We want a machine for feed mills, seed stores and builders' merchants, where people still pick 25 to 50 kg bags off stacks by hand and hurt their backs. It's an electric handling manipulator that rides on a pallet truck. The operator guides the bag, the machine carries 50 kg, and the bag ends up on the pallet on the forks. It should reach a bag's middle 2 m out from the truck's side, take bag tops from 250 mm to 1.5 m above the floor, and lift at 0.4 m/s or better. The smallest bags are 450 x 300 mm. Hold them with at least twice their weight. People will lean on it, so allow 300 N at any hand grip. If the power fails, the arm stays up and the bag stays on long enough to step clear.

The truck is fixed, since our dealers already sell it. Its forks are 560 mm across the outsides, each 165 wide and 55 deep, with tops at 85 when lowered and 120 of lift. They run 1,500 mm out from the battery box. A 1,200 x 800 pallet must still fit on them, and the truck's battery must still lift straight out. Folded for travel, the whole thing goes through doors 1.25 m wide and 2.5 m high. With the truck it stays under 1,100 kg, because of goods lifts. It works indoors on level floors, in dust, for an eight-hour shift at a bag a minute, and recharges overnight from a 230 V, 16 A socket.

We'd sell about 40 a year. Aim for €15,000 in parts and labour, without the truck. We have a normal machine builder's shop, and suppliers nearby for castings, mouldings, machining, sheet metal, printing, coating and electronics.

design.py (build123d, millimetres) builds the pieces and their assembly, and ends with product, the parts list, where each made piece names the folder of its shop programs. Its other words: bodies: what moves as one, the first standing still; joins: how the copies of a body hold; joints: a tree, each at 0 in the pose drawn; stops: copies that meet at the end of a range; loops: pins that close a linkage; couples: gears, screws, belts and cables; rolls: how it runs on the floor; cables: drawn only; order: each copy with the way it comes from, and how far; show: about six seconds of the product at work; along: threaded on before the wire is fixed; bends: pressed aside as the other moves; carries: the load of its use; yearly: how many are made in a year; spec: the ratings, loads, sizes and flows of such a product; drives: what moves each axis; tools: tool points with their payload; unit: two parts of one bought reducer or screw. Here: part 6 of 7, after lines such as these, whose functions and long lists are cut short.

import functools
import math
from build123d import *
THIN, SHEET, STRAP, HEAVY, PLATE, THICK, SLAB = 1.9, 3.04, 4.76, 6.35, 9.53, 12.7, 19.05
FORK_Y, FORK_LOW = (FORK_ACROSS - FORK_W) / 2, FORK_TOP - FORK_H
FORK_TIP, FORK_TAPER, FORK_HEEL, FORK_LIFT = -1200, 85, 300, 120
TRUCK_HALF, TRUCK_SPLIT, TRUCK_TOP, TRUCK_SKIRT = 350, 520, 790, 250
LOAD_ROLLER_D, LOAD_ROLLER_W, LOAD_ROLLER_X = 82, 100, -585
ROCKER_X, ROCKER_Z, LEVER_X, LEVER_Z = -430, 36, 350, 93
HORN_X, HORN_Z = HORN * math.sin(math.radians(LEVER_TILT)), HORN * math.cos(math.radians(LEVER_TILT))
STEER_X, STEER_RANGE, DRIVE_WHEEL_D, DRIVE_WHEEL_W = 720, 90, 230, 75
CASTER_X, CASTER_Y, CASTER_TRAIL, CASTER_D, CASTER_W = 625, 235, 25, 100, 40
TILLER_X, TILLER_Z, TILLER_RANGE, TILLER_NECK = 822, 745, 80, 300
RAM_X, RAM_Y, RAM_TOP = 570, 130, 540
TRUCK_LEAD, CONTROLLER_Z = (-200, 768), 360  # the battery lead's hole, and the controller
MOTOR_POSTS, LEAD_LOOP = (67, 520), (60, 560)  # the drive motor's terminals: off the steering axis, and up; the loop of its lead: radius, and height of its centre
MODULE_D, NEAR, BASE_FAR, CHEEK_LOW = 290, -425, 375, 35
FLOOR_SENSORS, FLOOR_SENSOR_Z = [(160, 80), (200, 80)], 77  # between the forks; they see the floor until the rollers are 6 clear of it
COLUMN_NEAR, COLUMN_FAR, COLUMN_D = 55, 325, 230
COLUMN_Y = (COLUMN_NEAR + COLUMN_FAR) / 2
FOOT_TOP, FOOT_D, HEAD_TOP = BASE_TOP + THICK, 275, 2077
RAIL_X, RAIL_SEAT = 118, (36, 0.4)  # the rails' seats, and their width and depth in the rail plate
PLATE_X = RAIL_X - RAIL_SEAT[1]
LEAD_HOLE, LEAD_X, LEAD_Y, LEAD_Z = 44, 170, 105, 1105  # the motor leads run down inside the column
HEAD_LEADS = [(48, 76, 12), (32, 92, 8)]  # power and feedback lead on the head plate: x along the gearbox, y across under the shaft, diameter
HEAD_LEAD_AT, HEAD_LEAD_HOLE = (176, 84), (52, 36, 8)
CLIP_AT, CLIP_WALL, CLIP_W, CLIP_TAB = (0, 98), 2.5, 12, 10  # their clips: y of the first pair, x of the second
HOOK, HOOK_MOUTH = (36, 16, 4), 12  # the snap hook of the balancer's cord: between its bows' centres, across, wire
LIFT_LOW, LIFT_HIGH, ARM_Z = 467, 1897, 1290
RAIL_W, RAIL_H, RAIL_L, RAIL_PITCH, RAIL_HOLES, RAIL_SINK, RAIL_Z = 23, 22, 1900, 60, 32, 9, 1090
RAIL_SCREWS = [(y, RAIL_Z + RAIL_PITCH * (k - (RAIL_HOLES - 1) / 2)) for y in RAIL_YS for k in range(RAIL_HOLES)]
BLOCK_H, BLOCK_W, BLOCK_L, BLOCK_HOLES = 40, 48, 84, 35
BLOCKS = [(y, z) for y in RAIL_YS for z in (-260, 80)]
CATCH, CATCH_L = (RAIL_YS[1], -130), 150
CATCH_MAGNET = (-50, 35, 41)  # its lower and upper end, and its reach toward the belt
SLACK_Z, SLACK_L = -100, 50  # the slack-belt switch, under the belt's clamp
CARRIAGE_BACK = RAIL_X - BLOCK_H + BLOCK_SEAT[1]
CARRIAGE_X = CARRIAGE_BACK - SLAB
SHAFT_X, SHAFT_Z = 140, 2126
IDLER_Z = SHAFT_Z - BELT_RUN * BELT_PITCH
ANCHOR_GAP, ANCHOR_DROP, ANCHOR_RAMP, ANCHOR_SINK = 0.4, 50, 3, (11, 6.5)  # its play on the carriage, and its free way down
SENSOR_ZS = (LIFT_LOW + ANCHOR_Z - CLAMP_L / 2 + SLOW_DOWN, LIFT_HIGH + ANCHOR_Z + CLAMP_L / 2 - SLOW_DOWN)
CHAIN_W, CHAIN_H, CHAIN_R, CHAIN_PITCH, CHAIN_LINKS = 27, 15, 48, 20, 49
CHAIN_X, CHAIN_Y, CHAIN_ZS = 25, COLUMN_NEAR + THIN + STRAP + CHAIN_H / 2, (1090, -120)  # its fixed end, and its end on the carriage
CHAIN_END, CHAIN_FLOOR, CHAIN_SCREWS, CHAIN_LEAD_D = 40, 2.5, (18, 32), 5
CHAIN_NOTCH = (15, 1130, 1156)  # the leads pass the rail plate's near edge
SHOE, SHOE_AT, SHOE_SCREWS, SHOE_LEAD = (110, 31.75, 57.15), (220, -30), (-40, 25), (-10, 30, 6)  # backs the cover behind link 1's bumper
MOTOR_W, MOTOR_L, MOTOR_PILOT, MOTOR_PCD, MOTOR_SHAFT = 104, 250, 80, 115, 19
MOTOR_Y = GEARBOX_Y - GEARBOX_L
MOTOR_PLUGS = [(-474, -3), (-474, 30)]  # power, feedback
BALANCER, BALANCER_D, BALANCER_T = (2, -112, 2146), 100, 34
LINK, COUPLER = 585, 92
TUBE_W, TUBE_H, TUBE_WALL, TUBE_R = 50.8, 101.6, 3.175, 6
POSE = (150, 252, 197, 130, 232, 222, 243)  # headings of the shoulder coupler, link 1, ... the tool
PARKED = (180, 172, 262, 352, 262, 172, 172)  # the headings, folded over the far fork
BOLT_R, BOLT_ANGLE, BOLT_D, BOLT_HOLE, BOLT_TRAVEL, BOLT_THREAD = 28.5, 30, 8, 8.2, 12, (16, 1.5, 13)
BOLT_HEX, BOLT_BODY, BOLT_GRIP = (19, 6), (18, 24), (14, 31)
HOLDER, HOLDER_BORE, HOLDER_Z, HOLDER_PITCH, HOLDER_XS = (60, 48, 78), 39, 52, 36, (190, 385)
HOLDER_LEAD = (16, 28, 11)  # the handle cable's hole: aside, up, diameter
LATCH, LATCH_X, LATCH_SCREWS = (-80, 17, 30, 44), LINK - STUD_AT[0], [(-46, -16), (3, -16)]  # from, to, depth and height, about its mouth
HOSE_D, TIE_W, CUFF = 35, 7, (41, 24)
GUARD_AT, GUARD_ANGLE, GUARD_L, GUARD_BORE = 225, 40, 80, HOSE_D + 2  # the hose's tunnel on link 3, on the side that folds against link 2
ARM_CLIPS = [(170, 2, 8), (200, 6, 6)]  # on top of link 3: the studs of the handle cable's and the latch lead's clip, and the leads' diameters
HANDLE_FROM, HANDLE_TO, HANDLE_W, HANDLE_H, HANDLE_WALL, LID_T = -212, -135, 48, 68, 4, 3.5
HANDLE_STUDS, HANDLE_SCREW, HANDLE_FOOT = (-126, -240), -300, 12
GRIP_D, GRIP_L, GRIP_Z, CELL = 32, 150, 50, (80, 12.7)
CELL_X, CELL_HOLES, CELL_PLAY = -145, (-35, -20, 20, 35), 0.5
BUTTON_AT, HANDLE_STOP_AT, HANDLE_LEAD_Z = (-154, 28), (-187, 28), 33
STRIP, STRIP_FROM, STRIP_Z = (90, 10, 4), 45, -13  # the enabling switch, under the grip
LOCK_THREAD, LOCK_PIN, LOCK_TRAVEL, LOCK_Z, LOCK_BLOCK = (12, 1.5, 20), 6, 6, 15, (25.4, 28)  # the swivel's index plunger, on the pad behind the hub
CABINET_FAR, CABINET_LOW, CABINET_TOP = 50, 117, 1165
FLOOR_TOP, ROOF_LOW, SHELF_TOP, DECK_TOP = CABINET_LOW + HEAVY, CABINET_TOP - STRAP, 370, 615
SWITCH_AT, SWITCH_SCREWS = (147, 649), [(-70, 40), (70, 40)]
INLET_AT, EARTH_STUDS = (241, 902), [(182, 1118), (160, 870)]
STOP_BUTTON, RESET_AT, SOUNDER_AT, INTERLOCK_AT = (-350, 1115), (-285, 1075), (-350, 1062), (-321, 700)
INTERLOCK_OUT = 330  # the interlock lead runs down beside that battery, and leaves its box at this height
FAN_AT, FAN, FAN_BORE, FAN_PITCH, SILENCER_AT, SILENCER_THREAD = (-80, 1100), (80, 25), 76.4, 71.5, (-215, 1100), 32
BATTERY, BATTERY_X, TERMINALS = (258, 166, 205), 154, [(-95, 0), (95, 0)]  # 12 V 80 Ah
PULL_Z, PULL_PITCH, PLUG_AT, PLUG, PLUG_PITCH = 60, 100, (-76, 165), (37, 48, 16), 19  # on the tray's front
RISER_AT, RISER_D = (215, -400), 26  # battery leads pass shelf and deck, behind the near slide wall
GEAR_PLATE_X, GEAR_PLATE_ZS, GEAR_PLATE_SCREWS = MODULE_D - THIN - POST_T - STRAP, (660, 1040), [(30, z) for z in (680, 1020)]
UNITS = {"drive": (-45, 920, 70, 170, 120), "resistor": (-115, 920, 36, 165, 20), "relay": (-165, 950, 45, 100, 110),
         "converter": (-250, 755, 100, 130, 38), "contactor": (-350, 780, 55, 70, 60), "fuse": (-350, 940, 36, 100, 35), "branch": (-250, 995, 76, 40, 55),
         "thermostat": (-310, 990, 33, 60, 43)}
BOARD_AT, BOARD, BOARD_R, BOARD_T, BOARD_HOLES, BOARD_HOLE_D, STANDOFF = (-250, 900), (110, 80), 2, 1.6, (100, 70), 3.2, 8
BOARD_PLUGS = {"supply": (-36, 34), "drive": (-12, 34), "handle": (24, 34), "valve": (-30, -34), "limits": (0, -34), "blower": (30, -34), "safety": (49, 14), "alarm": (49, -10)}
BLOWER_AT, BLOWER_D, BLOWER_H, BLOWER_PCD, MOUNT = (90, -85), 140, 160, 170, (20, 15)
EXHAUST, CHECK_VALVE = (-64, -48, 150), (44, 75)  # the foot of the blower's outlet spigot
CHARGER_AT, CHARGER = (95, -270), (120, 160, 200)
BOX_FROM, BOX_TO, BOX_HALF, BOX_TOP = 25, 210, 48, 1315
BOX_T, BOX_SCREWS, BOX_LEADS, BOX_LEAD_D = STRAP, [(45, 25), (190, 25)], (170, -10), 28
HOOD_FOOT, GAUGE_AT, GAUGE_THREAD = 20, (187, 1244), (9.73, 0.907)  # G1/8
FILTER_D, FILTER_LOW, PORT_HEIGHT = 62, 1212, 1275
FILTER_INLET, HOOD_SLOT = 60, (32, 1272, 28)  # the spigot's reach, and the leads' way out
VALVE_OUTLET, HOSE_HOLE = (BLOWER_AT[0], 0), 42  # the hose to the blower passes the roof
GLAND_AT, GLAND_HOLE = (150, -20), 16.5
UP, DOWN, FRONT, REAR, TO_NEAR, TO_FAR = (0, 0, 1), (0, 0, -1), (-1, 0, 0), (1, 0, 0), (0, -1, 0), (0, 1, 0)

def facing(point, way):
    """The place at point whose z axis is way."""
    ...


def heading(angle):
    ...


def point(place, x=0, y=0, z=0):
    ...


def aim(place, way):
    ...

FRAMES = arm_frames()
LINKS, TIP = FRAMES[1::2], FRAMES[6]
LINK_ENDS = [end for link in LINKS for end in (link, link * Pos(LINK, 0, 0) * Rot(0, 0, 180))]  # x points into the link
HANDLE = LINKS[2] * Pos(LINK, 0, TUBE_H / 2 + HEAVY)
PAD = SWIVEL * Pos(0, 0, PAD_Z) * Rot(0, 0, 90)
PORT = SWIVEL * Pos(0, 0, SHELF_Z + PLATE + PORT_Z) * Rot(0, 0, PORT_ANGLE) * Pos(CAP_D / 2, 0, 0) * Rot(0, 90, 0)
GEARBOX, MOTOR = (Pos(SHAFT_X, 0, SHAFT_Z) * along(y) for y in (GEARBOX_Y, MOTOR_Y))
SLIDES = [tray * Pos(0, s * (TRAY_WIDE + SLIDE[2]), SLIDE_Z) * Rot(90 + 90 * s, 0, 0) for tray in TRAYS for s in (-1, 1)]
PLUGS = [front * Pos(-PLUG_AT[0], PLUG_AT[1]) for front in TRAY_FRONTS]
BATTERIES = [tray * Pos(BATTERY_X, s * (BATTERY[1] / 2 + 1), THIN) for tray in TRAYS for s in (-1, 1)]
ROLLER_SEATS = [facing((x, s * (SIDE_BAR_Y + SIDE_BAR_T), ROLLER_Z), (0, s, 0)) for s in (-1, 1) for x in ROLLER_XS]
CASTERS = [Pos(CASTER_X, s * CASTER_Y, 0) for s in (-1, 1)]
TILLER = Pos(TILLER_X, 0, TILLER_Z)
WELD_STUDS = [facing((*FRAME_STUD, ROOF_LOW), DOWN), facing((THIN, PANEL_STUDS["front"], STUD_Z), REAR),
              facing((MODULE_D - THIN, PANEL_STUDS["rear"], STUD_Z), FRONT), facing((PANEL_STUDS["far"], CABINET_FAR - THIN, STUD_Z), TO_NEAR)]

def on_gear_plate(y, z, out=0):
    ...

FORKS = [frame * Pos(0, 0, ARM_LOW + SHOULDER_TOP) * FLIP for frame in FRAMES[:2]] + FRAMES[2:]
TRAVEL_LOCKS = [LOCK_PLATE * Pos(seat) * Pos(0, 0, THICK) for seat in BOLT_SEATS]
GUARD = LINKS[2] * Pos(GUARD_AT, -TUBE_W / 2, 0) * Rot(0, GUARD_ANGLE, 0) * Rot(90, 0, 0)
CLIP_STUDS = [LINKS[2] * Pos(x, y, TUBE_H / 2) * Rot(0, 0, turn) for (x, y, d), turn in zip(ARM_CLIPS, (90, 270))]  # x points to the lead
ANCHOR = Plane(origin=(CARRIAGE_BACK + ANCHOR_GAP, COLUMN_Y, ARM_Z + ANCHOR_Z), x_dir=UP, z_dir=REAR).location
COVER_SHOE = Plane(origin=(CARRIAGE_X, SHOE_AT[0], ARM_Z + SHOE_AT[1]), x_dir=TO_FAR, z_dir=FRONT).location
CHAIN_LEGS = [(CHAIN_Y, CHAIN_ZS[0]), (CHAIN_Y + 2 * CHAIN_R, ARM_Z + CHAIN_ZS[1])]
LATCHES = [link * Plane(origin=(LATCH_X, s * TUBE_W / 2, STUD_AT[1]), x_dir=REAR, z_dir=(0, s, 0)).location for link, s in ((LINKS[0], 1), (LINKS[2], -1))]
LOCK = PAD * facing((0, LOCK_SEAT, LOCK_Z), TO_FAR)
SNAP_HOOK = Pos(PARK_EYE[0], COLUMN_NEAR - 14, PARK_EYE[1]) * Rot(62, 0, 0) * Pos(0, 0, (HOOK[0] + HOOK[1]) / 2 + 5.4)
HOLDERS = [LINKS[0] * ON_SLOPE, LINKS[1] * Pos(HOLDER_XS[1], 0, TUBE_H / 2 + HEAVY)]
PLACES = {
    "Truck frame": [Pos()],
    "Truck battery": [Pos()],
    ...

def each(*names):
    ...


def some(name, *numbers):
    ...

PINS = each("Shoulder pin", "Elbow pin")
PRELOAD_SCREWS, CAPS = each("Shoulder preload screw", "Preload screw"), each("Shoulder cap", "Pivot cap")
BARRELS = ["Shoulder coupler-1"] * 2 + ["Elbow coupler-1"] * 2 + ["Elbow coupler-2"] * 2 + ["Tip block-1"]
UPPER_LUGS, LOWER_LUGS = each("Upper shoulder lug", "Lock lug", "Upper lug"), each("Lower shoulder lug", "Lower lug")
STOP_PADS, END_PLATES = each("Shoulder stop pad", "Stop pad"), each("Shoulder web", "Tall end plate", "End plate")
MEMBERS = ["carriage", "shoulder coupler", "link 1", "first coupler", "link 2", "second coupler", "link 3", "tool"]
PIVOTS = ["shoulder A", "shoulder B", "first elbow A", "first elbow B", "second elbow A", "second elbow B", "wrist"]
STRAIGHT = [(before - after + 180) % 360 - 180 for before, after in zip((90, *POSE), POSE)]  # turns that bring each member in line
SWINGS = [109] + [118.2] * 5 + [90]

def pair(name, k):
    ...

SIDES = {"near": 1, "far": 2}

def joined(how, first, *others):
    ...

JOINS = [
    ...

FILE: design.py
    *[[bush, sheet, "press"] for bush, sheet in zip(each("Riser bush", "Roof bush", "Hose bush", "Column bush", "Head bush", "Interlock bush"),
                                                     each("Battery shelf", "Cabinet deck", "Cabinet roof", "Cabinet roof", "Far panel", "Head plate", "Rear panel", "Gear plate"))],
    ["Front brush-1", "Column cover-1", "glue"], ["Rear brush-1", "Slot cover-1", "glue"],
    *[[screw, pin, "glue"] for screw, pin in zip(PRELOAD_SCREWS, PINS)], *joined("glue", "Belt clamp-1", *each("Anchor screw")),
    *[[screw, bar, "glue"] for name, bar in zip(("Near jack screw", "Far jack screw"), each("Side bar")) for screw in each(name)],
    *joined("glue", "Rail plate-1", *each("Limit sensor")), *joined("glue", "Base plate-1", *each("Floor sensor")), *joined("glue", "Carriage plate-1", *each("Slack switch", "Set-down switch")),
    *joined("glue", "Spindle-1", *each("Pad top", "Pad screw")),
    ["Switch knob-1", "Main switch-1", "press"],  # the knob turns with the switch's spindle, and is drawn fast in its on position
    ["Recessed pull-1", "Side panel-1", "snap"],
]


def hinge(name, fixed, moving, at, axis, travel=None, **more):
    return {"name": name, "type": "hinge", "on": fixed, "moves": moving, "at": list(at), "axis": list(axis), **({"range": travel} if travel else {}), **more}


def swing(k):
    return [round(STRAIGHT[k] - SWINGS[k], 1), round(STRAIGHT[k] + SWINGS[k], 1)]


def stretched(k):
    """The arm raised clear of the truck, and stretched out but for this pivot."""
    turns = {name: STRAIGHT[j] for j, name in enumerate(PIVOTS) if j != k}
    return {"lift": 300, **turns, **({"shoulder B": STRAIGHT[1] + 15} if k == 0 else {})}


def reaching(*headings):
    """The pivots' turns that give the members these headings."""
    turned = [0] + [new - old for new, old in zip(headings, POSE)]
    return {name: turned[k + 1] - turned[k] for k, name in enumerate(PIVOTS)}


PICK, PLACE = reaching(110, 120, 150, 190, 150, 110, 120), reaching(110, 120, 170, 220, 260, 300, 270)
PARK = reaching(*PARKED)  # both latches shut, and both travel locks over their holes
TRAVEL_JOINTS = [f"{name} lock" for name in PIVOTS[:2]]
LIFT_RANGE = [LIFT_LOW - ARM_Z, LIFT_HIGH - ARM_Z]
FORK_YS = {"near": -FORK_Y, "far": FORK_Y}

JOINTS = [
    {"name": "lift", "type": "slide", "on": "frame", "moves": "carriage", "at": [RAIL_X, COLUMN_Y, ARM_Z], "axis": list(UP), "range": LIFT_RANGE},
    {"name": "set-down", "type": "slide", "on": "carriage", "moves": "belt anchor", "at": point(ANCHOR), "axis": list(UP), "range": [-ANCHOR_DROP, 0], "holds_by": "load"},
    hinge("pulley", "frame", "pulley", (SHAFT_X, COLUMN_Y, SHAFT_Z), TO_FAR),
    hinge("rotor", "frame", "rotor", (SHAFT_X, MOTOR_Y, SHAFT_Z), TO_FAR),
    hinge("idler", "frame", "idler", (SHAFT_X, COLUMN_Y, IDLER_Z), TO_FAR),
    *[hinge(name, MEMBERS[k], MEMBERS[k + 1], point(FRAMES[k]), UP, swing(k), after=stretched(k), **({"holds_by": [f"Brake lining-{k + 3}", f"Brake disc-{k + 3}"]} if k < 2 else {}))
      for k, name in enumerate(PIVOTS)],
    *[{"name": name, "type": "slide", "on": "shoulder coupler", "moves": f"{name} pin", "at": point(TRAVEL_LOCKS[k]), "axis": list(DOWN), "range": [0, BOLT_TRAVEL], "after": PARK,
       "holds_by": [f"Travel lock pin-{k + 1}", f"Travel lock body-{k + 1}"]} for k, name in enumerate(TRAVEL_JOINTS)],
    hinge("pad swivel", "tool", "pad", point(PAD), UP, after={"swivel lock": LOCK_TRAVEL}, holds_by=["Lock pin-1", "Hub-1"]),
    {"name": "swivel lock", "type": "slide", "on": "pad", "moves": "lock pin", "at": point(LOCK), "axis": aim(LOCK, UP), "range": [0, LOCK_TRAVEL], "holds_by": ["Lock pin-1", "Lock body-1"]},
    {"name": "fork lift", "type": "slide", "on": "frame", "moves": "chassis", "at": [RAM_X, -RAM_Y, 400], "axis": list(DOWN), "range": [0, FORK_LIFT]},
    hinge("lift lever", "frame", "lift lever", (LEVER_X, 0, LEVER_Z), TO_FAR),
    hinge("steering", "chassis", "steering head", (STEER_X, 0, 260), UP, [-STEER_RANGE, STEER_RANGE]),
    hinge("drive wheel", "steering head", "drive wheel", (STEER_X, 0, DRIVE_WHEEL_D / 2), TO_FAR),
    hinge("tiller", "steering head", "tiller", point(TILLER), TO_FAR, [0, TILLER_RANGE], holds_by=["Truck tiller-1", "Truck drive unit-1"]),  # a gas spring in the truck raises it
    *[hinge(f"{side} rocker", "frame", f"{side} rocker", (ROCKER_X, y, ROCKER_Z), TO_FAR) for side, y in FORK_YS.items()],
    *[hinge(f"{side} push rod", f"{side} rocker", f"{side} push rod", (ROCKER_X + HORN_X, y, ROCKER_Z + HORN_Z), TO_FAR) for side, y in FORK_YS.items()],
    *[hinge(f"{side} load roller", f"{side} rocker", f"{side} load roller", (LOAD_ROLLER_X, y, LOAD_ROLLER_D / 2), TO_FAR) for side, y in FORK_YS.items()],
    *[hinge(f"{side} caster", "chassis", f"{side} caster fork", point(c, z=135), UP) for side, c in zip(SIDES, CASTERS)],
    *[hinge(f"{side} caster wheel", f"{side} caster fork", f"{side} caster wheel", point(c, CASTER_TRAIL, 0, CASTER_D / 2), TO_FAR) for side, c in zip(SIDES, CASTERS)],
    *[hinge(f"base roller {k + 1}", "frame", f"base roller {k + 1}", point(seat, z=15), TO_FAR) for k, seat in enumerate(ROLLER_SEATS)],
]


# ---------------------------------------------------------------- hoses and wiring

def cable(d, finish, *through):
    """Each point is (place, direction) on the frame, or (body, place, direction)."""
    points = [p if len(p) == 3 else ("frame", *p) for p in through]
    return {"d": d, "finish": finish, "through": [[body, [round(v, 1) for v in at], [round(v, 3) for v in Vector(way).normalized()]] for body, at, way in points]}

def via(body, place, at, way=REAR):
    return (body, point(place, *at), aim(place, way))


def terminal(name, row, aside=0):
    """On the upper (1) or lower (-1) terminal row of a unit on the gear plate."""
    y, z, width, height, depth = UNITS[name]
    return (GEAR_PLATE_X - depth - 8, y + aside, z + row * (height / 2 - 8))


def board_plug(name, aside=0):
    x, y = BOARD_PLUGS[name]
    return point(on_gear_plate(*BOARD_AT, STANDOFF + BOARD_T), x + aside, y, 9)


def controller(row, y):
    return (TRUCK_SPLIT + 70, y, CONTROLLER_Z + 57 * row)


def post_of(battery, pole):
    return point(BATTERIES[battery], *TERMINALS[pole], BATTERY[2] + 7)


def jumper(d, finish, start, end, out=30):
    """From one terminal of the gear plate to another, bowed out in front of them."""
    a, b = Vector(start), Vector(end)
    middle = (min(a.X, b.X) - out, (a.Y + b.Y) / 2, (a.Z + b.Z) / 2)
    return cable(d, finish, (start, FRONT), (middle, (0, b.Y - a.Y, b.Z - a.Z)), (end, REAR))


def along_arm(aside, up, loop):
    """The way that hose and leads share: up beside the column, over the shoulder, past the travel locks, through both holders."""
    slope, level = HOLDERS
    return [((-70 - loop, 20, 1200), UP),
            ("carriage", (-70 - loop, 40, 1440), (0, 0.25, 1)),
            ("carriage", (-68 - loop, 250, 1640 + loop), TO_FAR),
            ("link 1", point(LINKS[0], 62 - 0.3 * loop, aside * 1.4, 275), (0, 0.1, -1)),
            via("link 1", slope, (-HOLDER[0] / 2, aside, up)), via("link 1", slope, (HOLDER[0] / 2, aside, up)),
            via("link 1", LINKS[0], (LINK - 110, aside, TUBE_H / 2 + up)),
            via("first coupler", FRAMES[2], (COUPLER / 2, aside + 10, TUBE_H / 2 + up)),
            via("link 2", LINKS[1], (170, aside, TUBE_H / 2 + up)),
            via("link 2", level, (-HOLDER[0] / 2, aside, up)), via("link 2", level, (HOLDER[0] / 2, aside, up))]


def through_clip(k):
    """Along the top of link 3."""
    d = ARM_CLIPS[k][2]
    middle = CLIP_STUDS[k] * Pos(d / 2 + CLIP_TAB, 0, 1 + d / 2 + CLIP_WALL)
    return [("link 3", Vector(middle.position) + Vector(aim(LINKS[2], REAR)) * s * CLIP_W, aim(LINKS[2], REAR)) for s in (-1, 1)]


def travel_lock(k, way):
    """Where a lead leaves a travel lock's sensor."""
    return via("shoulder coupler", TRAVEL_LOCKS[k], Vector(way) * BOLT_BODY[0] / 2 + Vector(0, 0, BOLT_BODY[1] - 7), way)


def in_chain(aside):
    """From the energy chain's fixed end to its end on the carriage."""
    (near, fixed), (far, moving), x = *CHAIN_LEGS, CHAIN_X + aside
    bend = (fixed + moving + math.pi * CHAIN_R - CHAIN_LINKS * CHAIN_PITCH) / 2
    return [((x, near, fixed), DOWN), ((x, near, bend), DOWN), ((x, near + CHAIN_R, bend - CHAIN_R), TO_FAR), ((x, far, bend), UP), ("carriage", (x, far, moving), UP)]


def to_carriage(k):
    """From the safety relay into the column, through the rail plate's notch, along the strap, and through the chain."""
    aside, (near, fixed), (far, moving) = CHAIN_LEAD_D * (k - 0.5) * 1.4, *CHAIN_LEGS
    x, z, level = LEAD_X + 4 + 6 * k, LEAD_Z + 13 - 3 * k, CHAIN_NOTCH[1] + CHAIN_LEAD_D * (4 - 1.1 * k)
    beside = COLUMN_NEAR + THIN + CHAIN_LEAD_D / 2 + 0.2
    return [(terminal("relay", 1, 6 + 5 * k), FRONT), ((128 - 6 * k, -110, 1045), (0.1, 1, 0.6)), ((x, CABINET_FAR - 30, z), TO_FAR), ((x, CABINET_FAR - 2, z), TO_FAR),
            ((x - 22, near + 2, level - 20), (-1, 0, 0.8)), ((PLATE_X + THICK / 2, near - 3.5, level), (-1, -0.1, 0)), ((CARRIAGE_BACK, beside, level), FRONT), ((CARRIAGE_X, beside, level), FRONT),
            ((CHAIN_X + aside + 8, near - 2, level - 2), (-1, 0.4, -0.7)), ((CHAIN_X + aside, near + 1, fixed + CHAIN_END - 12), DOWN), *in_chain(aside), ("carriage", (CHAIN_X + aside, far + 1, moving + CHAIN_END), UP)]


CUFF_ENDS = [via("link 3", LINKS[2] * facing((380, -40, -117), (1, -0.35, -0.5)), (0, 0, s * CUFF[1] / 2), UP) for s in (-1, 1)]
CORD_X, CORD_Y, CORD_TOP = BALANCER[0], BALANCER[1] - BALANCER_T / 2, BALANCER[2] - BALANCER_D / 2 - 10


def motor_lead(k, x, z):
    """Through its clips on the head plate, down through the bush, and inside the column to the cabinet."""
    along_x, across_y, d = HEAD_LEADS[k]
    level, turn, drop = HEAD_TOP + d / 2 + CLIP_WALL, 40, HEAD_LEAD_AT[0] + 15
    return [((along_x, CLIP_AT[0] - CLIP_W / 2, level), TO_FAR), ((along_x, across_y - turn, level), TO_FAR), ((along_x + turn, across_y, level), REAR), ((drop - turn, across_y, level), REAR),
            ((drop, across_y, level - turn), DOWN), ((x, LEAD_Y - 5, 1800), DOWN), ((x, LEAD_Y - 5, z + turn), DOWN), ((x, LEAD_Y - 5 - turn, z), TO_NEAR), ((x, CABINET_FAR - 6, z), TO_NEAR)]


def through_roof(x, y):
    return [((BOX_LEADS[0] + x, BOX_LEADS[1] + y, CABINET_TOP + z), UP) for z in (-14, 10)]


def out_of_hood(x, y, z):
    """From the safety relay through the roof, and out of the valve box toward the hose."""
    return [(terminal("relay", 1, x), FRONT), ((128 + x, -135, 1050), (0, 0.8, 1)), *through_roof(x, 0), ((125, y, z - 28), (-1, 0.2, 0.6)), ((BOX_FROM, y, z), FRONT)]


def to_vacuum_switch(x, y, k):
    """Through the roof, under the valve and past the near side of its hose."""
    return [*through_roof(x, y), ((BLOWER_AT[0] + 20, -28 - 4 * k, 1205 + 5 * k), FRONT), ((BLOWER_AT[0] - 40 - 6 * k, -22, PORT_HEIGHT - 24), UP)]


def behind(at, depth):
    """The terminals of a part in the rear panel."""
    return ((MODULE_D - depth, *at), FRONT)


def pack_lead(battery):
    """From a front post over the tray's front, into the pack's plug."""
    tail = point(PLUGS[battery // 2], 8 - 16 * (battery % 2), PLUG[1] / 2, PLUG[2] / 2)
    return cable(8, DARK, (post_of(battery, 0), (-1, -(battery % 2), 0)), (tail, DOWN))


def from_plug(tray, inner, drop=34):
    """Out of a loose plug, round the front post, and back along the near slide wall."""
    x, y, z = point(PLUGS[tray], 16 * inner - 8, 15 - 1.5 * PLUG[1], PLUG[2] / 2)
    low = z - drop + 10 * inner
    return [((x, y, z), DOWN), ((x, y - z + low, low), TO_NEAR), ((x, RISER_AT[1] + 28, low), TO_NEAR), ((x + 28, RISER_AT[1], low), REAR), ((RISER_AT[0] - 35, RISER_AT[1], low), REAR)]


def riser(x, *levels, y=0):
    return [((RISER_AT[0] + x, RISER_AT[1] + y, z), UP) for z in levels]


def backward(points):
    return [(*place, -Vector(way)) for *place, way in points[::-1]]


def stud_end(k):
    return point(WELD_STUDS[k], z=12)


def motor_plug(k):
    y, z = MOTOR_PLUGS[k]
    return point(MOTOR, -MOTOR_W / 2 - 12, z, MOTOR_Y - y - 6)


def steering_loop():
    """The drive motor's lead rises beside the motor and drops onto its upper end, along the steering axis, so that the loop only leans as the motor turns."""
    (off, top), (radius, z) = MOTOR_POSTS, LEAD_LOOP
    return [*[("chassis", (STEER_X, -off - 2 * radius, level), UP) for level in (z - 150, z)], ("steering head", (STEER_X, -off - radius, z + radius), TO_FAR),
            *[("steering head", (STEER_X, -off, level), DOWN) for level in (z, top)]]


RED, DARK, GREY, EARTH = "red plastic", "black plastic", "#9a9a9c plastic", "#7aa820 plastic"
SWITCH_POSTS = [(SWITCH_AT[0] + x, NEAR + 50, SWITCH_AT[1]) for x in (-14, 14)]
CHARGER_ROWS = [(CHARGER_AT[0] + s * (CHARGER[0] / 2 - 8), CHARGER_AT[1], DECK_TOP + CHARGER[2] + 8) for s in (-1, 1)]
INLET_TAIL, BLOWER_LEAD = (INLET_AT[0], NEAR + 36, INLET_AT[1]), (BLOWER_AT[0] + 42, BLOWER_AT[1], DECK_TOP + MOUNT[1] + 40)

# Supply rails
#   48 V: four 12 V 80 Ah batteries in series, in two plugged packs; 80 A fuse, main switch; 16 mm2 leads. It feeds the contactor, and through
#   a 4 A fuse the converter. The charger's 40 A fuse joins ahead of the main switch; a probe on the upper pack lowers its voltage as that warms, and stops it at 45 C.
#   48 V standing: straight from the packs, ahead of the 80 A fuse and the main switch, for the blower (11 A, fused 16 A), the sounder (fused 1 A),
#   and the fan (fused 1 A), which its thermostat runs over 35 C, so also while the machine is off and charging.
#   48 V switched: contactor to the servo drive, 25 A, 60 A peak.
#   24 V: converter, 4 A, of which board, safety relay, contactor, valve, fall catch, latches and sensors take 2.7. 5 V: step-down on the board, 0.1 A.
#   230 V: inlet to the charger, 8 A. Its earth goes to the side panel, on to the frame, and from there to each other panel.
#   The truck keeps its own 24 V battery and wiring; the interlock lead works its controller's travel and lift inhibits.
# Loads and inputs
#   Lift motor and its brake: servo drive, orange lead. Encoder: servo drive, green lead. Braking resistor: servo drive.
#   Load cell and suction button: board terminal "handle", grey cable along the hose. Valve and vacuum switch: "valve". Blower: "blower".
#   Sounder: its fuse, the vacuum switch's second holding contact, the board's relay at "alarm", the sounder, battery minus; all in series.
#   Speed command and motor current: "drive", RS-485. The safety relay's state: "safety". Limit sensors: "limits", and on to the safety relay.
#   The safety relay's 24 inputs. In two channels: both stop buttons, the enabling strip (the handle's cores lie in the grey cable), the arm latches in series,
#   the travel locks in series, the slack switch, the set-down switch, and the vacuum switch's break contacts, which are shut while the pad is empty: 16.
#   Singly: two floor sensors, two limit sensors, the reset button, the charger's inhibit contact, and the contactor's mirror contact: 7.
#   Its six outputs: contactor with safe torque off, the drive's block on lowering, the fall catch, the latches' release, and the truck's travel and lift inhibits.
# Safety functions
#   A stop button or the slack switch drops the contactor, safe torque off, both lift brakes and the truck's drives. The relay latches this until reset is pressed; suction stays on.
#   The lift runs only while a hand closes on the enabling strip and the base rollers stand on the floor; it creeps once a limit sensor is covered.
#   It stops rising at 1.25 times the rated load, read from the motor's current, and stops sinking once that current shows 150 N on something below.
#   The belt cannot pull the carriage down: when the arm lands, the anchor leaves its seat, and the set-down switch blocks lowering. The arm then bears with its own 770 N at most.
#   With the forks up, lift and suction are locked out and the latches stay shut.
#   The truck drives or raises its forks only with both latches shut, both travel locks dropped, the pad empty and the charger unplugged.
#   It drives only with the base rollers 6 or more clear of the floor; the forks then stand 91 high, and still enter a pallet's 100.
#   The vacuum switch's holding point, 60 mbar, keeps the blower running and arms the sounder while a load hangs, whatever becomes of the board, the 24 V or the main switch.
#   With the pad empty both contacts are open, so a machine that is switched off is silent.
#   If the blower itself fails, the non-return valve shuts in the 8 litres of pad and hose. The sounder warns of a hanging load under 170 mbar, a low battery or a dead board.
#   The valve lets go only under power, and only once the motor's current shows that the load is set down.
#   Air runs from the pad through hose, filter, valve and non-return valve to the blower. A clogged filter shows as vacuum under an open pad, and the board then refuses suction.
# Only the 48 V leads and the earth wires are drawn core by core; plugs, cable lugs, ties and the hoses' clips go with their cables
# The hose and its leads hang free from the valve box to the arm, with slack for the highest lift at any swing; their points on the frame and the carriage only give the loop its shape
# From its guard to the swivel the hose hangs in a loop under link 3, with slack to wrap the tip block over the wrist's whole range; its points only give its shape as drawn
# The energy chain's bend travels at half the lift's speed; its points on the frame only give its shape as drawn. Of its 980 it needs 894 at the lowest lift, 838 at the highest
CABLES = [
    cable(HOSE_D, "black rubber", *[((BLOWER_AT[0] - x, BLOWER_AT[1], PORT_HEIGHT), FRONT) for x in (FILTER_INLET - 24, FILTER_INLET + 5)], ((-78, -150, 1180), (-0.2, -0.15, -1)), ((-78, -68, 1060), TO_FAR),
          *along_arm(0, HOLDER_Z, 0), via("second coupler", FRAMES[4], (COUPLER / 2 - 6, -24, TUBE_H / 2 + 56), (1, -0.15, -0.05)),
          via("link 3", LINKS[2], (108, -32, 84), (1, -0.2, -0.4)), *[via("link 3", GUARD, (s * (GUARD_L / 2 + 15), 0, GUARD_BORE / 2)) for s in (-1, 1)],
          *CUFF_ENDS, via("link 3", LINKS[2], (502, -42, -126), (1, 0.55, 0.15)), via("link 3", LINKS[2], (552, 58, -115), (-0.1, 1, 0.05)),
          via("tool", LINKS[2], (590, 149, -92), (1, 0.75, 0.45)), via("tool", LINKS[2], (652, 163, -70), (1, -0.2, 0.3)), via("tool", PORT, (0, 0, 14), DOWN)),
    cable(CUFF[0], "dark grey rubber", *CUFF_ENDS),  # the cuff that joins the tool's hose to the arm's
    cable(HOSE_D, "black rubber", ((*VALVE_OUTLET, PORT_HEIGHT - 28), DOWN), ((*VALVE_OUTLET, ROOF_LOW - 5), DOWN), *[(point(PLACES["Check valve"][0], z=CHECK_VALVE[1] - z), DOWN) for z in (0, 20)]),
    cable(HOSE_D, "black rubber", (point(PLACES["Blower"][0], *EXHAUST[:2], EXHAUST[2] + 6), UP), ((36, -170, 965), (0.2, -0.3, 1)), *[((MODULE_D - x, *SILENCER_AT), REAR) for x in (100, 66)]),
    cable(4, "#2050a0 plastic", ((GAUGE_AT[0], 10 - BOX_HALF, GAUGE_AT[1]), TO_FAR), ((172, -22, 1240), (-1, 0, -0.2)), ((BLOWER_AT[0] + 10, -24, 1232), FRONT), ((BLOWER_AT[0] - 34, -14, PORT_HEIGHT - 24), UP)),
    *[cable(HOSE_D + 3, "stainless steel", *[via("link 2", HOLDERS[1], (s * (HOLDER[0] + TIE_W) / 2 + x, 0, HOLDER_Z)) for x in (-TIE_W / 2, TIE_W / 2)]) for s in (-1, 1)],  # ties, which keep the hose in its holder
    # the arm's latches and the travel locks
    cable(6, DARK, *out_of_hood(-7, 32, 1264), ((-28, -8, 1200), (-0.1, -0.5, -1)), ((-36, -14, 1065), (-0.2, 1, 0)), *along_arm(*HOLDER_LEAD[:2], -26)[:6],
          via("link 1", LINKS[0], (330, 42, 75), (1, 0.1, -0.8)), via("link 1", LATCHES[0], (LATCH[0], 0, LATCH[2] / 2))),
    cable(6, DARK, via("link 1", LATCHES[0], (LATCH[0] + 12, -LATCH[3] / 2, LATCH[2] / 2), TO_NEAR), *along_arm(*HOLDER_LEAD[:2], 0)[6:],
          via("second coupler", FRAMES[4], (COUPLER / 2, 8, TUBE_H / 2 + 32)), via("link 3", LINKS[2], (100, -4, 78), (1, -0.1, -0.15)), *through_clip(1),
          via("link 3", LINKS[2], (272, -31, 48), (1, -0.2, -0.4)), via("link 3", LINKS[2], (350, -36, 12), (1, 0, -0.15)), via("link 3", LATCHES[1], (LATCH[0], 0, LATCH[2] / 2))),
    cable(4, DARK, *out_of_hood(7, 41, 1280), ((-19, 0, 1200), (-0.1, -0.5, -1)), ((-29, -6, 1075), (-0.2, 1, 0)), *along_arm(0, 0, -32)[:2], ("carriage", (-72, 250, 1612), (-0.1, 1, 0)),
          via("shoulder coupler", FRAMES[0], (COUPLER + 26, 54, 245), DOWN), *backward([travel_lock(1, TO_FAR)])),
    cable(4, DARK, travel_lock(0, REAR), via("shoulder coupler", FRAMES[0], (COUPLER - 20, 20, 194)), *backward([travel_lock(1, FRONT)])),
    # the energy chain, with the fall catch's lead and that of the carriage's two switches
    cable(CHAIN_H, DARK, *in_chain(0)),
    cable(CHAIN_LEAD_D, DARK, *to_carriage(0), ("carriage", (CHAIN_X - 14, COLUMN_Y, ARM_Z - 52), (-0.1, 1, 0)), ("carriage", (CHAIN_X - 12, COLUMN_Y + 26, ARM_Z - 85), DOWN),
          via("carriage", PLACES["Fall catch"][0], (CATCH_MAGNET[0] + 15, 7 - BLOCK_W / 2 - CATCH_MAGNET[2], BLOCK_H - 3), DOWN)),
    cable(CHAIN_LEAD_D, DARK, *to_carriage(1), ("carriage", (CHAIN_X - 2, COLUMN_Y - 8, ARM_Z - 56), (-0.5, 1, 0)), ("carriage", (CHAIN_X - 9, COLUMN_Y + 4, ARM_Z - 76), DOWN),
          via("carriage", PLACES["Slack switch"][0], (0, 0, -SLACK_L), UP)),
    cable(4, DARK, via("carriage", PLACES["Slack switch"][0], (0, -3, -SLACK_L), DOWN), *[via("carriage", COVER_SHOE, (SHOE_LEAD[0], s * (SHOE[1] / 2 + 10), SHOE_LEAD[1]), TO_NEAR) for s in (1, -1)],
          via("carriage", PLACES["Set-down switch"][0], (-16, 0, -SLACK_L - 16)), via("carriage", PLACES["Set-down switch"][0], (0, 0, -SLACK_L), UP)),
    # the control handle
    cable(8, GREY, (board_plug("handle"), FRONT), ((175, -250, 985), (-0.5, 0.6, 0.7)), ((155, -120, 1060), (0.1, 1, 0.4)), *through_roof(0, -6), ((154, -25, 1266), UP), ((*GLAND_AT, BOX_TOP - 10), UP),
          ((*GLAND_AT, BOX_TOP + 26), UP), ((60, -30, 1413), FRONT), ((-30, -50, 1330), (-0.4, -0.2, -1)), ((-32, -100, 1100), (-0.05, -0.3, -1)), ((-70, -125, 1006), (-1, 0.5, 0)), ((-112, -40, 1080), (0.1, 0.8, 1)),
          *along_arm(-HOLDER_LEAD[0], HOLDER_LEAD[1], 22), via("second coupler", FRAMES[4], (COUPLER / 2, -18, TUBE_H / 2 + 24)),
          via("link 3", LINKS[2], (90, 14, 71), (1, 0.1, -0.05)), *through_clip(0), via("link 3", HANDLE, (HANDLE_SCREW, 24, 16), (1, 0, 0.3)),
          *[via("link 3", HANDLE, (HANDLE_FROM + x, 0, HANDLE_LEAD_Z)) for x in (-28, 9)]),
    cable(3, GREY, via("link 3", HANDLE, (HANDLE_FROM + 9, 0, HANDLE_LEAD_Z), (1, 0, 1.5)), via("link 3", HANDLE, (CELL_X - CELL[0] / 2, 0, GRIP_Z))),
    *[cable(1.5, GREY, via("link 3", HANDLE, (BUTTON_AT[0] + x, 4, BUTTON_AT[1]), TO_FAR), via("link 3", HANDLE, (CELL_X - 24 + x, 6, GRIP_Z - CELL[1] / 2), (0, -0.5, 1))) for x in (-1, 1)],
    *[cable(2, GREY, via("link 3", HANDLE, (HANDLE_STOP_AT[0], 4, HANDLE_STOP_AT[1] + z), TO_FAR), via("link 3", HANDLE, (HANDLE_FROM + 9, 4, HANDLE_LEAD_Z + z), (-0.3, -1, 0))) for z in (-2, 2)],
    *[cable(1.5, GREY, *[via("link 3", HANDLE, (HANDLE_TO + x, y, GRIP_Z + STRIP_Z + 0.3), FRONT) for x in (STRIP_FROM + 2, -HANDLE_WALL)],
            via("link 3", HANDLE, (CELL_X - 12, 12 + y, GRIP_Z + STRIP_Z + 3), FRONT), via("link 3", HANDLE, (HANDLE_FROM + 16, 12 + y, GRIP_Z + STRIP_Z + 3), FRONT),
            via("link 3", HANDLE, (HANDLE_FROM + 9 - y, 2, HANDLE_LEAD_Z + 3), TO_NEAR)) for y in (-0.8, 0.8)],
    cable(14, "white plastic", *[((CORD_X, CORD_Y, CORD_TOP - z), DOWN) for z in (1, 15)]),  # the cord's stop
    cable(1.5, "steel", *[via("frame", SNAP_HOOK, (HOOK[1] / 2, 0, z - HOOK[0] / 2), UP) for z in (0, HOOK_MOUTH)]),  # the hook's gate
    cable(2, "steel", *[((CORD_X, CORD_Y, CORD_TOP - z), DOWN) for z in (0, 15)], (point(SNAP_HOOK, z=(HOOK[0] + HOOK[1]) / 2), aim(SNAP_HOOK, DOWN))),
    cable(12, "#e8801c plastic", (motor_plug(0), TO_FAR), ((70, -330, 2084), (0, 1, -0.4)), ((52, -230, 2062), TO_FAR), ((57, -178, 2085), (0.1, 1, 0.2)), ((61, -66, 2086), TO_FAR),
          *motor_lead(0, LEAD_X + 8, LEAD_Z - 4), ((115, -25, 1040), (-0.2, -0.3, -1)), (terminal("drive", 1, 20), REAR)),
    cable(8, "#3c9a48 plastic", (motor_plug(1), TO_FAR), ((70, -330, 2108), (0, 1, -0.5)), ((60, -220, 2080), TO_FAR), ((62, -130, 2097), (0, 1, 0.1)), ((58, -75, 2098), (-0.4, 1, -0.1)),
          *motor_lead(1, LEAD_X - 7, LEAD_Z + 2), ((120, -45, 1045), (-0.2, -0.3, -1)), (terminal("drive", 1, 0), REAR)),
    *[cable(4, DARK, ((PLATE_X + 32.5, COLUMN_Y, z), REAR), ((LEAD_X - 8, COLUMN_Y - 40, z), TO_NEAR), ((LEAD_X - 8, LEAD_Y + 15, z + s * 70), (0, 0, s)), ((LEAD_X - 8, LEAD_Y + 15, LEAD_Z - s * 70), (0, 0, s)),
            ((LEAD_X - 8 - s * 3, COLUMN_NEAR - 8, LEAD_Z - s * 11), TO_NEAR), ((140 + s * 3, -150, 1040), (0, -1, -0.6)), ((170, -240, 905), (0.6, -0.3, -1)), (board_plug("limits", 5 * s), REAR)) for z, s in zip(SENSOR_ZS, (1, -1))],
    *[cable(4, DARK, ((x, y, FLOOR_SENSOR_Z + 36), UP), ((LEAD_X + s * 3, y, LEAD_Z - 40), UP), ((LEAD_X + s * 3, COLUMN_NEAR + 5, LEAD_Z - 16), TO_NEAR), ((LEAD_X + s * 3, CABINET_FAR - 6, LEAD_Z - 16), TO_NEAR),
            ((135 + s * 3, -95, 1025), (-0.2, -1, -0.4)), (terminal("relay", 1, 16 + s * 2), REAR)) for (x, y), s in zip(FLOOR_SENSORS, (-1, 1))],
    cable(6, DARK, (board_plug("valve"), FRONT), ((170, -212, 930), (-0.5, 0.1, 1)), ((142, -150, 1050), (0, 1, 0.6)), *through_roof(0, 7), ((BLOWER_AT[0] + 66, 0, PORT_HEIGHT - 19), UP)),
    cable(5, DARK, (board_plug("blower"), FRONT), ((195, -250, 790), (0, 0.6, -1)), ((190, -170, 695), (-0.2, 1, -0.4)), ((BLOWER_LEAD[0], BLOWER_LEAD[1], BLOWER_LEAD[2] + 12), FRONT)),
    cable(5, RED, (terminal("branch", -1), FRONT), ((182, -235, 900), DOWN), ((182, -205, 730), (0, 0.4, -1)), ((180, -130, 660), TO_FAR), (BLOWER_LEAD, FRONT)),
    cable(5, DARK, (terminal("drive", -1, -24), FRONT), ((138, -110, 822), (0.4, -1, -0.3)), ((182, -140, 760), DOWN), ((175, -110, 655), (-0.4, 1, -0.4)), ((BLOWER_LEAD[0], BLOWER_LEAD[1], BLOWER_LEAD[2] - 12), FRONT)),
    # the battery string: each pack is linked at its rear posts, and ends in its plug
    *[cable(8, DARK, (post_of(k, 1), TO_FAR), (post_of(k + 1, 1), TO_FAR)) for k in (0, 2)],
    *[pack_lead(k) for k in range(4)],
    cable(8, DARK, *from_plug(0, 1), *riser(-5, 250, SHELF_TOP + 45), *backward(from_plug(1, 0))),
    cable(8, DARK, *from_plug(0, 0), *riser(5, 240, DECK_TOP + 10), ((200, -392, 780), (-0.2, 0.1, 1)), ((160, -300, 862), (-0.3, 1, 0.1)), ((118, -130, 860), (0, 1, -0.1)), (terminal("drive", -1, -20), REAR)),
    cable(8, RED, *from_plug(1, 1), *riser(-5, 490, DECK_TOP + 10), ((192, -378, 710), UP), ((180, -372, 830), UP), (terminal("fuse", -1), REAR)),
    cable(8, RED, (terminal("fuse", 1), FRONT), ((165, -368, 900), DOWN), ((140, -362, 720), DOWN), (SWITCH_POSTS[0], TO_NEAR)),
    cable(8, RED, (SWITCH_POSTS[1], TO_FAR), ((178, -345, 700), UP), (terminal("contactor", -1, -12), REAR)),
    cable(8, RED, (terminal("contactor", 1, 12), FRONT), ((180, -290, 835), (-0.3, 1, 0.2)), ((130, -130, 838), TO_FAR), (terminal("drive", -1, -5), REAR)),
    jumper(8, RED, terminal("contactor", -1), terminal("branch", 1, -18), 40),
    jumper(8, RED, terminal("fuse", 1, 8), terminal("branch", 1, 18)),
    jumper(6, RED, terminal("fuse", -1, 10), terminal("branch", 1, -30), 20),
    # the sounder's circuit, and the vacuum switch's word that the pad is empty
    cable(3, RED, (terminal("branch", -1, -30), FRONT), ((165, -255, 1020), (-0.3, 0.5, 1)), ((160, -110, 1085), (0, 1, 0.4)), *to_vacuum_switch(-6.5, -7, 0)),
    cable(3, RED, (board_plug("alarm", -2), FRONT), ((172, -270, 990), (-0.2, 0.5, 1)), ((170, -110, 1080), (0, 1, 0.4)), *to_vacuum_switch(6.5, -7, 1)),
    cable(3, RED, behind(SOUNDER_AT, 40), ((210, -335, 1030), (-0.2, 0.3, -1)), ((208, -315, 940), (0.2, 0.2, -1)), (board_plug("alarm", 3), REAR)),
    cable(3, DARK, behind((SOUNDER_AT[0] + 5, SOUNDER_AT[1]), 40), ((204, -325, 1030), (-0.2, 0.3, -1)), ((198, -285, 870), DOWN), (terminal("converter", 1, -20), REAR)),
    cable(4, DARK, (terminal("relay", 1, -3), FRONT), ((136, -140, 1055), (0, 0.8, 1)), *to_vacuum_switch(-6.5, 7, 2)),
    # the fan and its thermostat
    jumper(3, RED, terminal("branch", -1, -8), terminal("thermostat", -1), 20),
    cable(3, RED, (terminal("thermostat", 1), FRONT), ((205, -270, 1035), (0, 1, 0.1)), ((225, -150, 1060), (0.5, 1, 0.1)), *backward([behind((FAN_AT[0] - 36, FAN_AT[1] - 25), THIN + FAN[1])])),
    cable(3, DARK, behind((FAN_AT[0] - 36, FAN_AT[1] - 28), THIN + FAN[1]), ((225, -200, 1030), (-0.3, -0.3, -1)), ((200, -200, 870), DOWN), (terminal("converter", 1, -10), REAR)),
    jumper(4, RED, terminal("branch", -1, -18), terminal("converter", 1, -30)),
    cable(4, DARK, (terminal("drive", -1, -28), FRONT), ((140, -120, 835), (0.2, -1, 0)), ((195, -230, 830), (1, -1, -0.2)), (terminal("converter", 1, -15), REAR)),
    jumper(5, DARK, terminal("converter", 1, 15), board_plug("supply")),
    jumper(5, DARK, terminal("converter", 1, 35), terminal("relay", -1), 20),
    jumper(5, DARK, terminal("relay", -1, -4), terminal("contactor", 1, -12), 12),
    jumper(5, DARK, terminal("relay", -1, 4), terminal("drive", 1, -28)),
    jumper(6, DARK, terminal("drive", 1, -18), terminal("resistor", 1), 20),
    cable(5, GREY, (terminal("drive", -1, 18), FRONT), ((132, -70, 822), (0.1, -1, 0)), ((175, -190, 855), (0.5, -1, 0.7)), (board_plug("drive"), REAR)),
    cable(5, DARK, behind(STOP_BUTTON, 45), ((140, -250, 1040), (-0.3, 1, -0.6)), (terminal("relay", 1, -12), REAR)),
    cable(4, DARK, behind(RESET_AT, 28), ((145, -235, 1020), (-0.4, 1, -0.6)), (terminal("relay", 1, -17), REAR)),
    *[jumper(4, DARK, board_plug(name, 6), terminal("relay", -1, aside), 20) for name, aside in (("safety", -16), ("handle", -10), ("limits", 10))],
    cable(8, DARK, (INLET_TAIL, (-1, 0.6, 0)), ((190, -345, 890), (-1, 0.8, -0.1)), ((90, -300, 880), FRONT), (CHARGER_ROWS[0], DOWN)),
    cable(3, EARTH, (INLET_TAIL, TO_FAR), ((200, -385, 885), (-1, 0, -0.4)), ((EARTH_STUDS[1][0], NEAR + 12, EARTH_STUDS[1][1]), TO_NEAR)),
    cable(3, EARTH, ((EARTH_STUDS[0][0], NEAR + 12, EARTH_STUDS[0][1]), TO_FAR), ((160, -365, 1100), (-0.6, 1, 0)), (stud_end(0), UP)),
    cable(3, EARTH, (stud_end(0), DOWN), ((80, -340, 1020), FRONT), (stud_end(1), FRONT)),
    cable(3, EARTH, (stud_end(0), DOWN), ((190, -290, 1100), (1, 0.3, 0)), (stud_end(2), REAR)),
    cable(3, EARTH, (stud_end(0), DOWN), ((50, -200, 1120), TO_FAR), ((50, -5, 1120), TO_FAR), (stud_end(3), TO_FAR)),
    # the truck: battery to controller, and from there to the drive motor, the pump and the tiller
    *[cable(9, colour, ((423, y, 748), REAR), ((TRUCK_SPLIT - 4, TRUCK_LEAD[0] + aside, TRUCK_LEAD[1]), REAR), ((580, TRUCK_LEAD[0] + aside, 690), DOWN),
            ("chassis", (625, aside - 110, 470 + aside), (0, 1, -1)), ("chassis", controller(1, 1.5 * aside - 20), FRONT)) for colour, y, aside in ((RED, -225, -8), (DARK, -175, 8))],
    cable(14, DARK, ("chassis", controller(-1, -25), REAR), ("chassis", (642, -55, 303), heading(-60)), ("chassis", (670, -105, 308), (0.5, -0.87, 0.2)), *steering_loop()),
    cable(5, DARK, (terminal("relay", -1, 16), FRONT), ((138, -155, 865), DOWN), ((185, -165, 790), (0.4, -0.5, -1)), ((215, -275, 705), (0.5, -1, -0.1)), ((GEAR_PLATE_X - 15, *INTERLOCK_AT), REAR), ((FORK_HEEL + 10, *INTERLOCK_AT), REAR),
          (((FORK_HEEL + TRUCK_SPLIT) / 2, INTERLOCK_AT[0], 520), DOWN), *[((TRUCK_SPLIT + x, INTERLOCK_AT[0], INTERLOCK_OUT), REAR) for x in (-12, 2)],
          ((556, -270, 360), (0.3, 1, 0.8)), ((575, -215, 560), UP), ((590, -170, 610), TO_FAR), ("chassis", (636, -105, 490), (0.3, 0.6, -1)), ("chassis", controller(1, 8), FRONT)),
    cable(12, DARK, ("chassis", controller(-1, 25), REAR), ("chassis", (632, 140, 330), (0, 1, 0.4)), ("chassis", (CASTER_X - 30, CASTER_Y - 25, 400), (-0.3, 1, 0))),
    cable(6, DARK, ("chassis", controller(1, 25), REAR), ("chassis", (625, 20, 560), UP), ("steering head", (STEER_X - 30, 0, 640), REAR)),
    cable(6, RED, (CHARGER_ROWS[1], UP), ((165, -245, 930), (0.3, 0.2, 1)), (terminal("branch", -1, 18), REAR)),
    cable(6, DARK, ((CHARGER_ROWS[1][0], CHARGER_AT[1] + 40, CHARGER_ROWS[1][2]), UP), ((125, -140, 885), TO_FAR), (terminal("drive", -1, -12), REAR)),
    # the charger's inhibit contact, and its probe on a post of the upper pack
    cable(4, DARK, ((CHARGER_ROWS[1][0], CHARGER_AT[1] + 60, CHARGER_ROWS[1][2]), UP), ((135, -190, 880), (0, 0.5, 1)), (terminal("relay", -1, -18), REAR)),
    cable(3, GREY, *from_plug(1, 0.5, 22), *riser(0, 490, DECK_TOP + 10, y=7), ((190, -360, 800), (-0.3, 0.2, 1)), ((165, -335, 850), (-1, 0.2, 0)), ((CHARGER_ROWS[1][0], CHARGER_AT[1] - 60, CHARGER_ROWS[1][2]), DOWN)),
    cable(3, GREY, (post_of(2, 0), FRONT), (point(PLUGS[1], 0, PLUG[1] / 2, PLUG[2] / 2), DOWN)),
]


# ---------------------------------------------------------------- order of assembly

def put(copies, way=UP, travel=60, **more):
    names = each(copies) if isinstance(copies, str) and copies in PLACES else [copies] if isinstance(copies, str) else copies
    return {"put": names, "from": [round(v, 6) for v in way], "travel": travel, **more}


def singly(copies, way=UP, travel=60):
    return [put([copy], way, travel) for copy in copies]


def steered(copies, *moves):
    return {"put": copies, "path": [list(move) for move in moves]}


def group(name, *steps):
    return {"group": name, "steps": list(steps)}


def rings(name, k):
    return some(f"{name} inner ring", k) + some(f"{name} outer ring", k)


def outward(frame, way=REAR):
    return aim(frame, way)


def barrel_steps(*pivots):
    ends = lambda name, upper: [pair(name, k)[upper] for k in pivots]
    steps = [put([BARRELS[pivots[0]]])]
    for upper, way in ((0, DOWN), (1, UP)):
        steps += [put(ends("Bearing cup", upper), way, 40), put(ends("Bearing cone", upper), way, 40), put(ends("Lip seal", upper), way, 20)]
    return group(MEMBERS[pivots[0] + 1], *steps, put([f"Pivot spacer-{k + 1}" for k in pivots], outward(FORKS[pivots[0]], UP), 20))


def end_steps(k):
    """A link's end: its plate, lugs and stop pad."""
    out = outward(LINK_ENDS[k - 1], FRONT)
    return [put([END_PLATES[k]], out, 20), put([UPPER_LUGS[k]], UP, 20), put([LOWER_LUGS[k]], DOWN, 20), put([STOP_PADS[k]], out, 100)]


def pivot_steps(k, way):
    """The next member slides into place, and is pinned."""
    head, tail = outward(FORKS[k], UP), outward(FORKS[k], DOWN)
    return [put("@" + MEMBERS[k + 1], way, 120), put([PINS[k]], head, 240), put([CAPS[k]], tail, 40)]

def sideways(name, travel):
    """Four screws round the drive's axis, brought in from the front and from the rear."""
    return [steered(some(name, *numbers), (0, travel, 0), (x, 0, 0)) for numbers, x in (((1, 4), 200), ((2, 3), -200))]


def earth_stud(k):
    return [put(some(name, k + 1), outward(WELD_STUDS[k], UP), 20) for name in ("Weld stud", "Stud nut")]


def latch_steps(k):
    return [put(some("Arm latch", k + 1), outward(LATCHES[k], UP), 20), put(pair("Latch screw", k), outward(LATCHES[k], DOWN), 70)]


def panel_steps(*names):
    """Parts of the rear panel, each with its nut."""
    return [step for name in names for step in (put(name, REAR), put(f"{name} nut", FRONT))]


def slide_screws(name, k):
    """The three of one slide, from inside."""
    return put(each(name)[3 * k:3 * k + 3], outward(SLIDES[k], TO_FAR), 20)


def pack_steps(k):
    slides = [step for j in (2 * k, 2 * k + 1) for step in (put(some("Slide inner", j + 1), outward(SLIDES[j], TO_NEAR), 20), slide_screws("Tray screw", j))]
    return group(f"battery pack {k + 1}", put(some("Battery tray", k + 1)), *slides, put(some("Tray handle", k + 1) + some("Pack plug", k + 1), FRONT, 20),
                 put(each("Tray front screw")[4 * k:4 * k + 4], REAR, 20), put(pair("Battery", k), UP, 220), {"put": some("Battery strap", k + 1), "in_place": "threaded"})


def under_block(y, z):
    return any(y == at and abs(z - ARM_Z - middle) < length / 2 + 8 for (at, middle), length in [*[(b, BLOCK_L) for b in BLOCKS], (CATCH, CATCH_L)])


COVERED = [copy for copy, at in zip(each("Rail screw"), RAIL_SCREWS) if under_block(*at)]
BEHIND_TAB = each("Rail screw")[::RAIL_HOLES]

ORDER = [
    put(each(*[name for name in PLACES if name.startswith("Truck") and name not in ("Truck battery", "Truck lid")])),
    group("base", put("Base plate"), put(["Base cheek-1"], FRONT), put(["Base cheek-2"], REAR), put("Side bar", DOWN, 80), put("Outer bar", DOWN, 80), put("Fascia", DOWN), put("Corner pad", TO_NEAR), put(each("Foot dowel", "Diamond pin")), put("Floor sensor", DOWN),
          put("Base roller", DOWN, 80), *[put(pair("Roller axle", k), way, 80) for k, way in enumerate((TO_NEAR, TO_FAR))]),

    group("near guide", put(["Rail-1"]), put(["Rail block-1"], DOWN, 1000), put(["Rail block-2"], UP, 800)),
    group("far guide", put(["Rail-2"]), put("Fall catch", DOWN, 1100), put(["Rail block-3"], DOWN, 1000), put(["Rail block-4"], UP, 800)),
    group("idler", put("Idler axle"), put(rings("Idler", 1), TO_NEAR, 30), put("Idler", TO_FAR, 70), put(rings("Idler", 2), TO_FAR, 30)),
    group("tensioner", put("Idler bracket"), put("Idler cheek", REAR), put("@idler", REAR, 100), put(["Axle screw-1"], TO_NEAR, 30), put(["Axle screw-2"], TO_FAR, 30)),
    group("column", put("Rail plate"), put("Column channel", REAR), put("Column foot", DOWN), put("Head plate"), put(each("Foot tab", "Cover tab", "Cover stay", "Chain strap"), FRONT), put("Stand dowel", UP, 20), put("Head bush", UP, 20),
          put("Rail pin", FRONT, 20), put(each("Power lead clip", "Feedback lead clip"), UP, 20), put("Clip screw", UP, 20)),
    group("stand", put("@base"), put("@column"), put("Foot screw", UP, 40)),
    put("@stand", UP, 900), put("Clamp bar", DOWN, 10), put("Near jack screw", TO_NEAR, 160), put("Far jack screw", TO_FAR), put("Near clamp washer"), put("Near clamp screw", UP, 100),
    *[step for name in ("Far clamp washer", "Far clamp screw") for step in (steered(pair(name, 0), (0, 0, 190), (-150, 0, 0)), steered(pair(name, 1), (0, 0, 120), (0, -800, 0)))],
    steered(["@tensioner"], (-25, 0, 0), (0, 0, 10), (-45, 0, 0), (0, 0, 100), (-200, 0, 0)), steered(some("Idler screw", 1, 3), (-45, 0, 0), (0, 0, 60), (-100, 0, 0)), put(some("Idler screw", 2, 4), FRONT, 30),
    steered(each("Tension spacer"), (-20, 0, 0), (0, 0, 95), (-150, 0, 0)), put("Tension screw", UP, 30), put("Limit sensor", FRONT, 150),
    steered(["@near guide"], (-30, 0, 0), (0, 340, 0)), steered(["@far guide"], (-30, 0, 0), (0, 150, 0)),
    steered(BEHIND_TAB, (-45, 0, 0), (0, 0, 60), (-100, 0, 0)), put([copy for copy in each("Rail screw") if copy not in COVERED + BEHIND_TAB], FRONT, 40),
    put(COVERED, FRONT, 40, aside={copy: [0, 0, 560 if copy in ("Rail block-2", "Rail block-4") else -300] for copy in each("Rail block", "Fall catch")}),
    put(["Buffer-1"], UP, 30), put(["Buffer-2"], DOWN, 30),

    group("drive shaft", put("Drive shaft"), put("Key", REAR, 20), put("Pulley", TO_FAR, 120), put("Pulley spacer", TO_FAR, 50), put(rings("Shaft", 1), TO_NEAR, 150), put(rings("Shaft", 2), TO_FAR, 30),
          put(["Bearing stand-1"], TO_NEAR, 150), put(["Bearing stand-2"], TO_FAR, 40), put("Coupling key", REAR, 20), put("Coupling", TO_NEAR)),
    put("@drive shaft"), put("Gearbox stand"), put("Stand screw", UP, 40),
    put(each("Gearbox housing", "Gearbox output", "Gearbox input"), TO_NEAR, 200), put("Coupling screw", UP, 40), *sideways("Gearbox screw", 40),
    put(each("Motor case", "Motor rotor"), TO_NEAR), *sideways("Motor screw", 45), put("Input clamp screw", UP, 70),
    put("Belt clamp", FRONT, 150), {"put": each("Belt"), "in_place": "threaded"}, put("Belt anchor", FRONT, 150), put("Anchor screw", FRONT, 30),
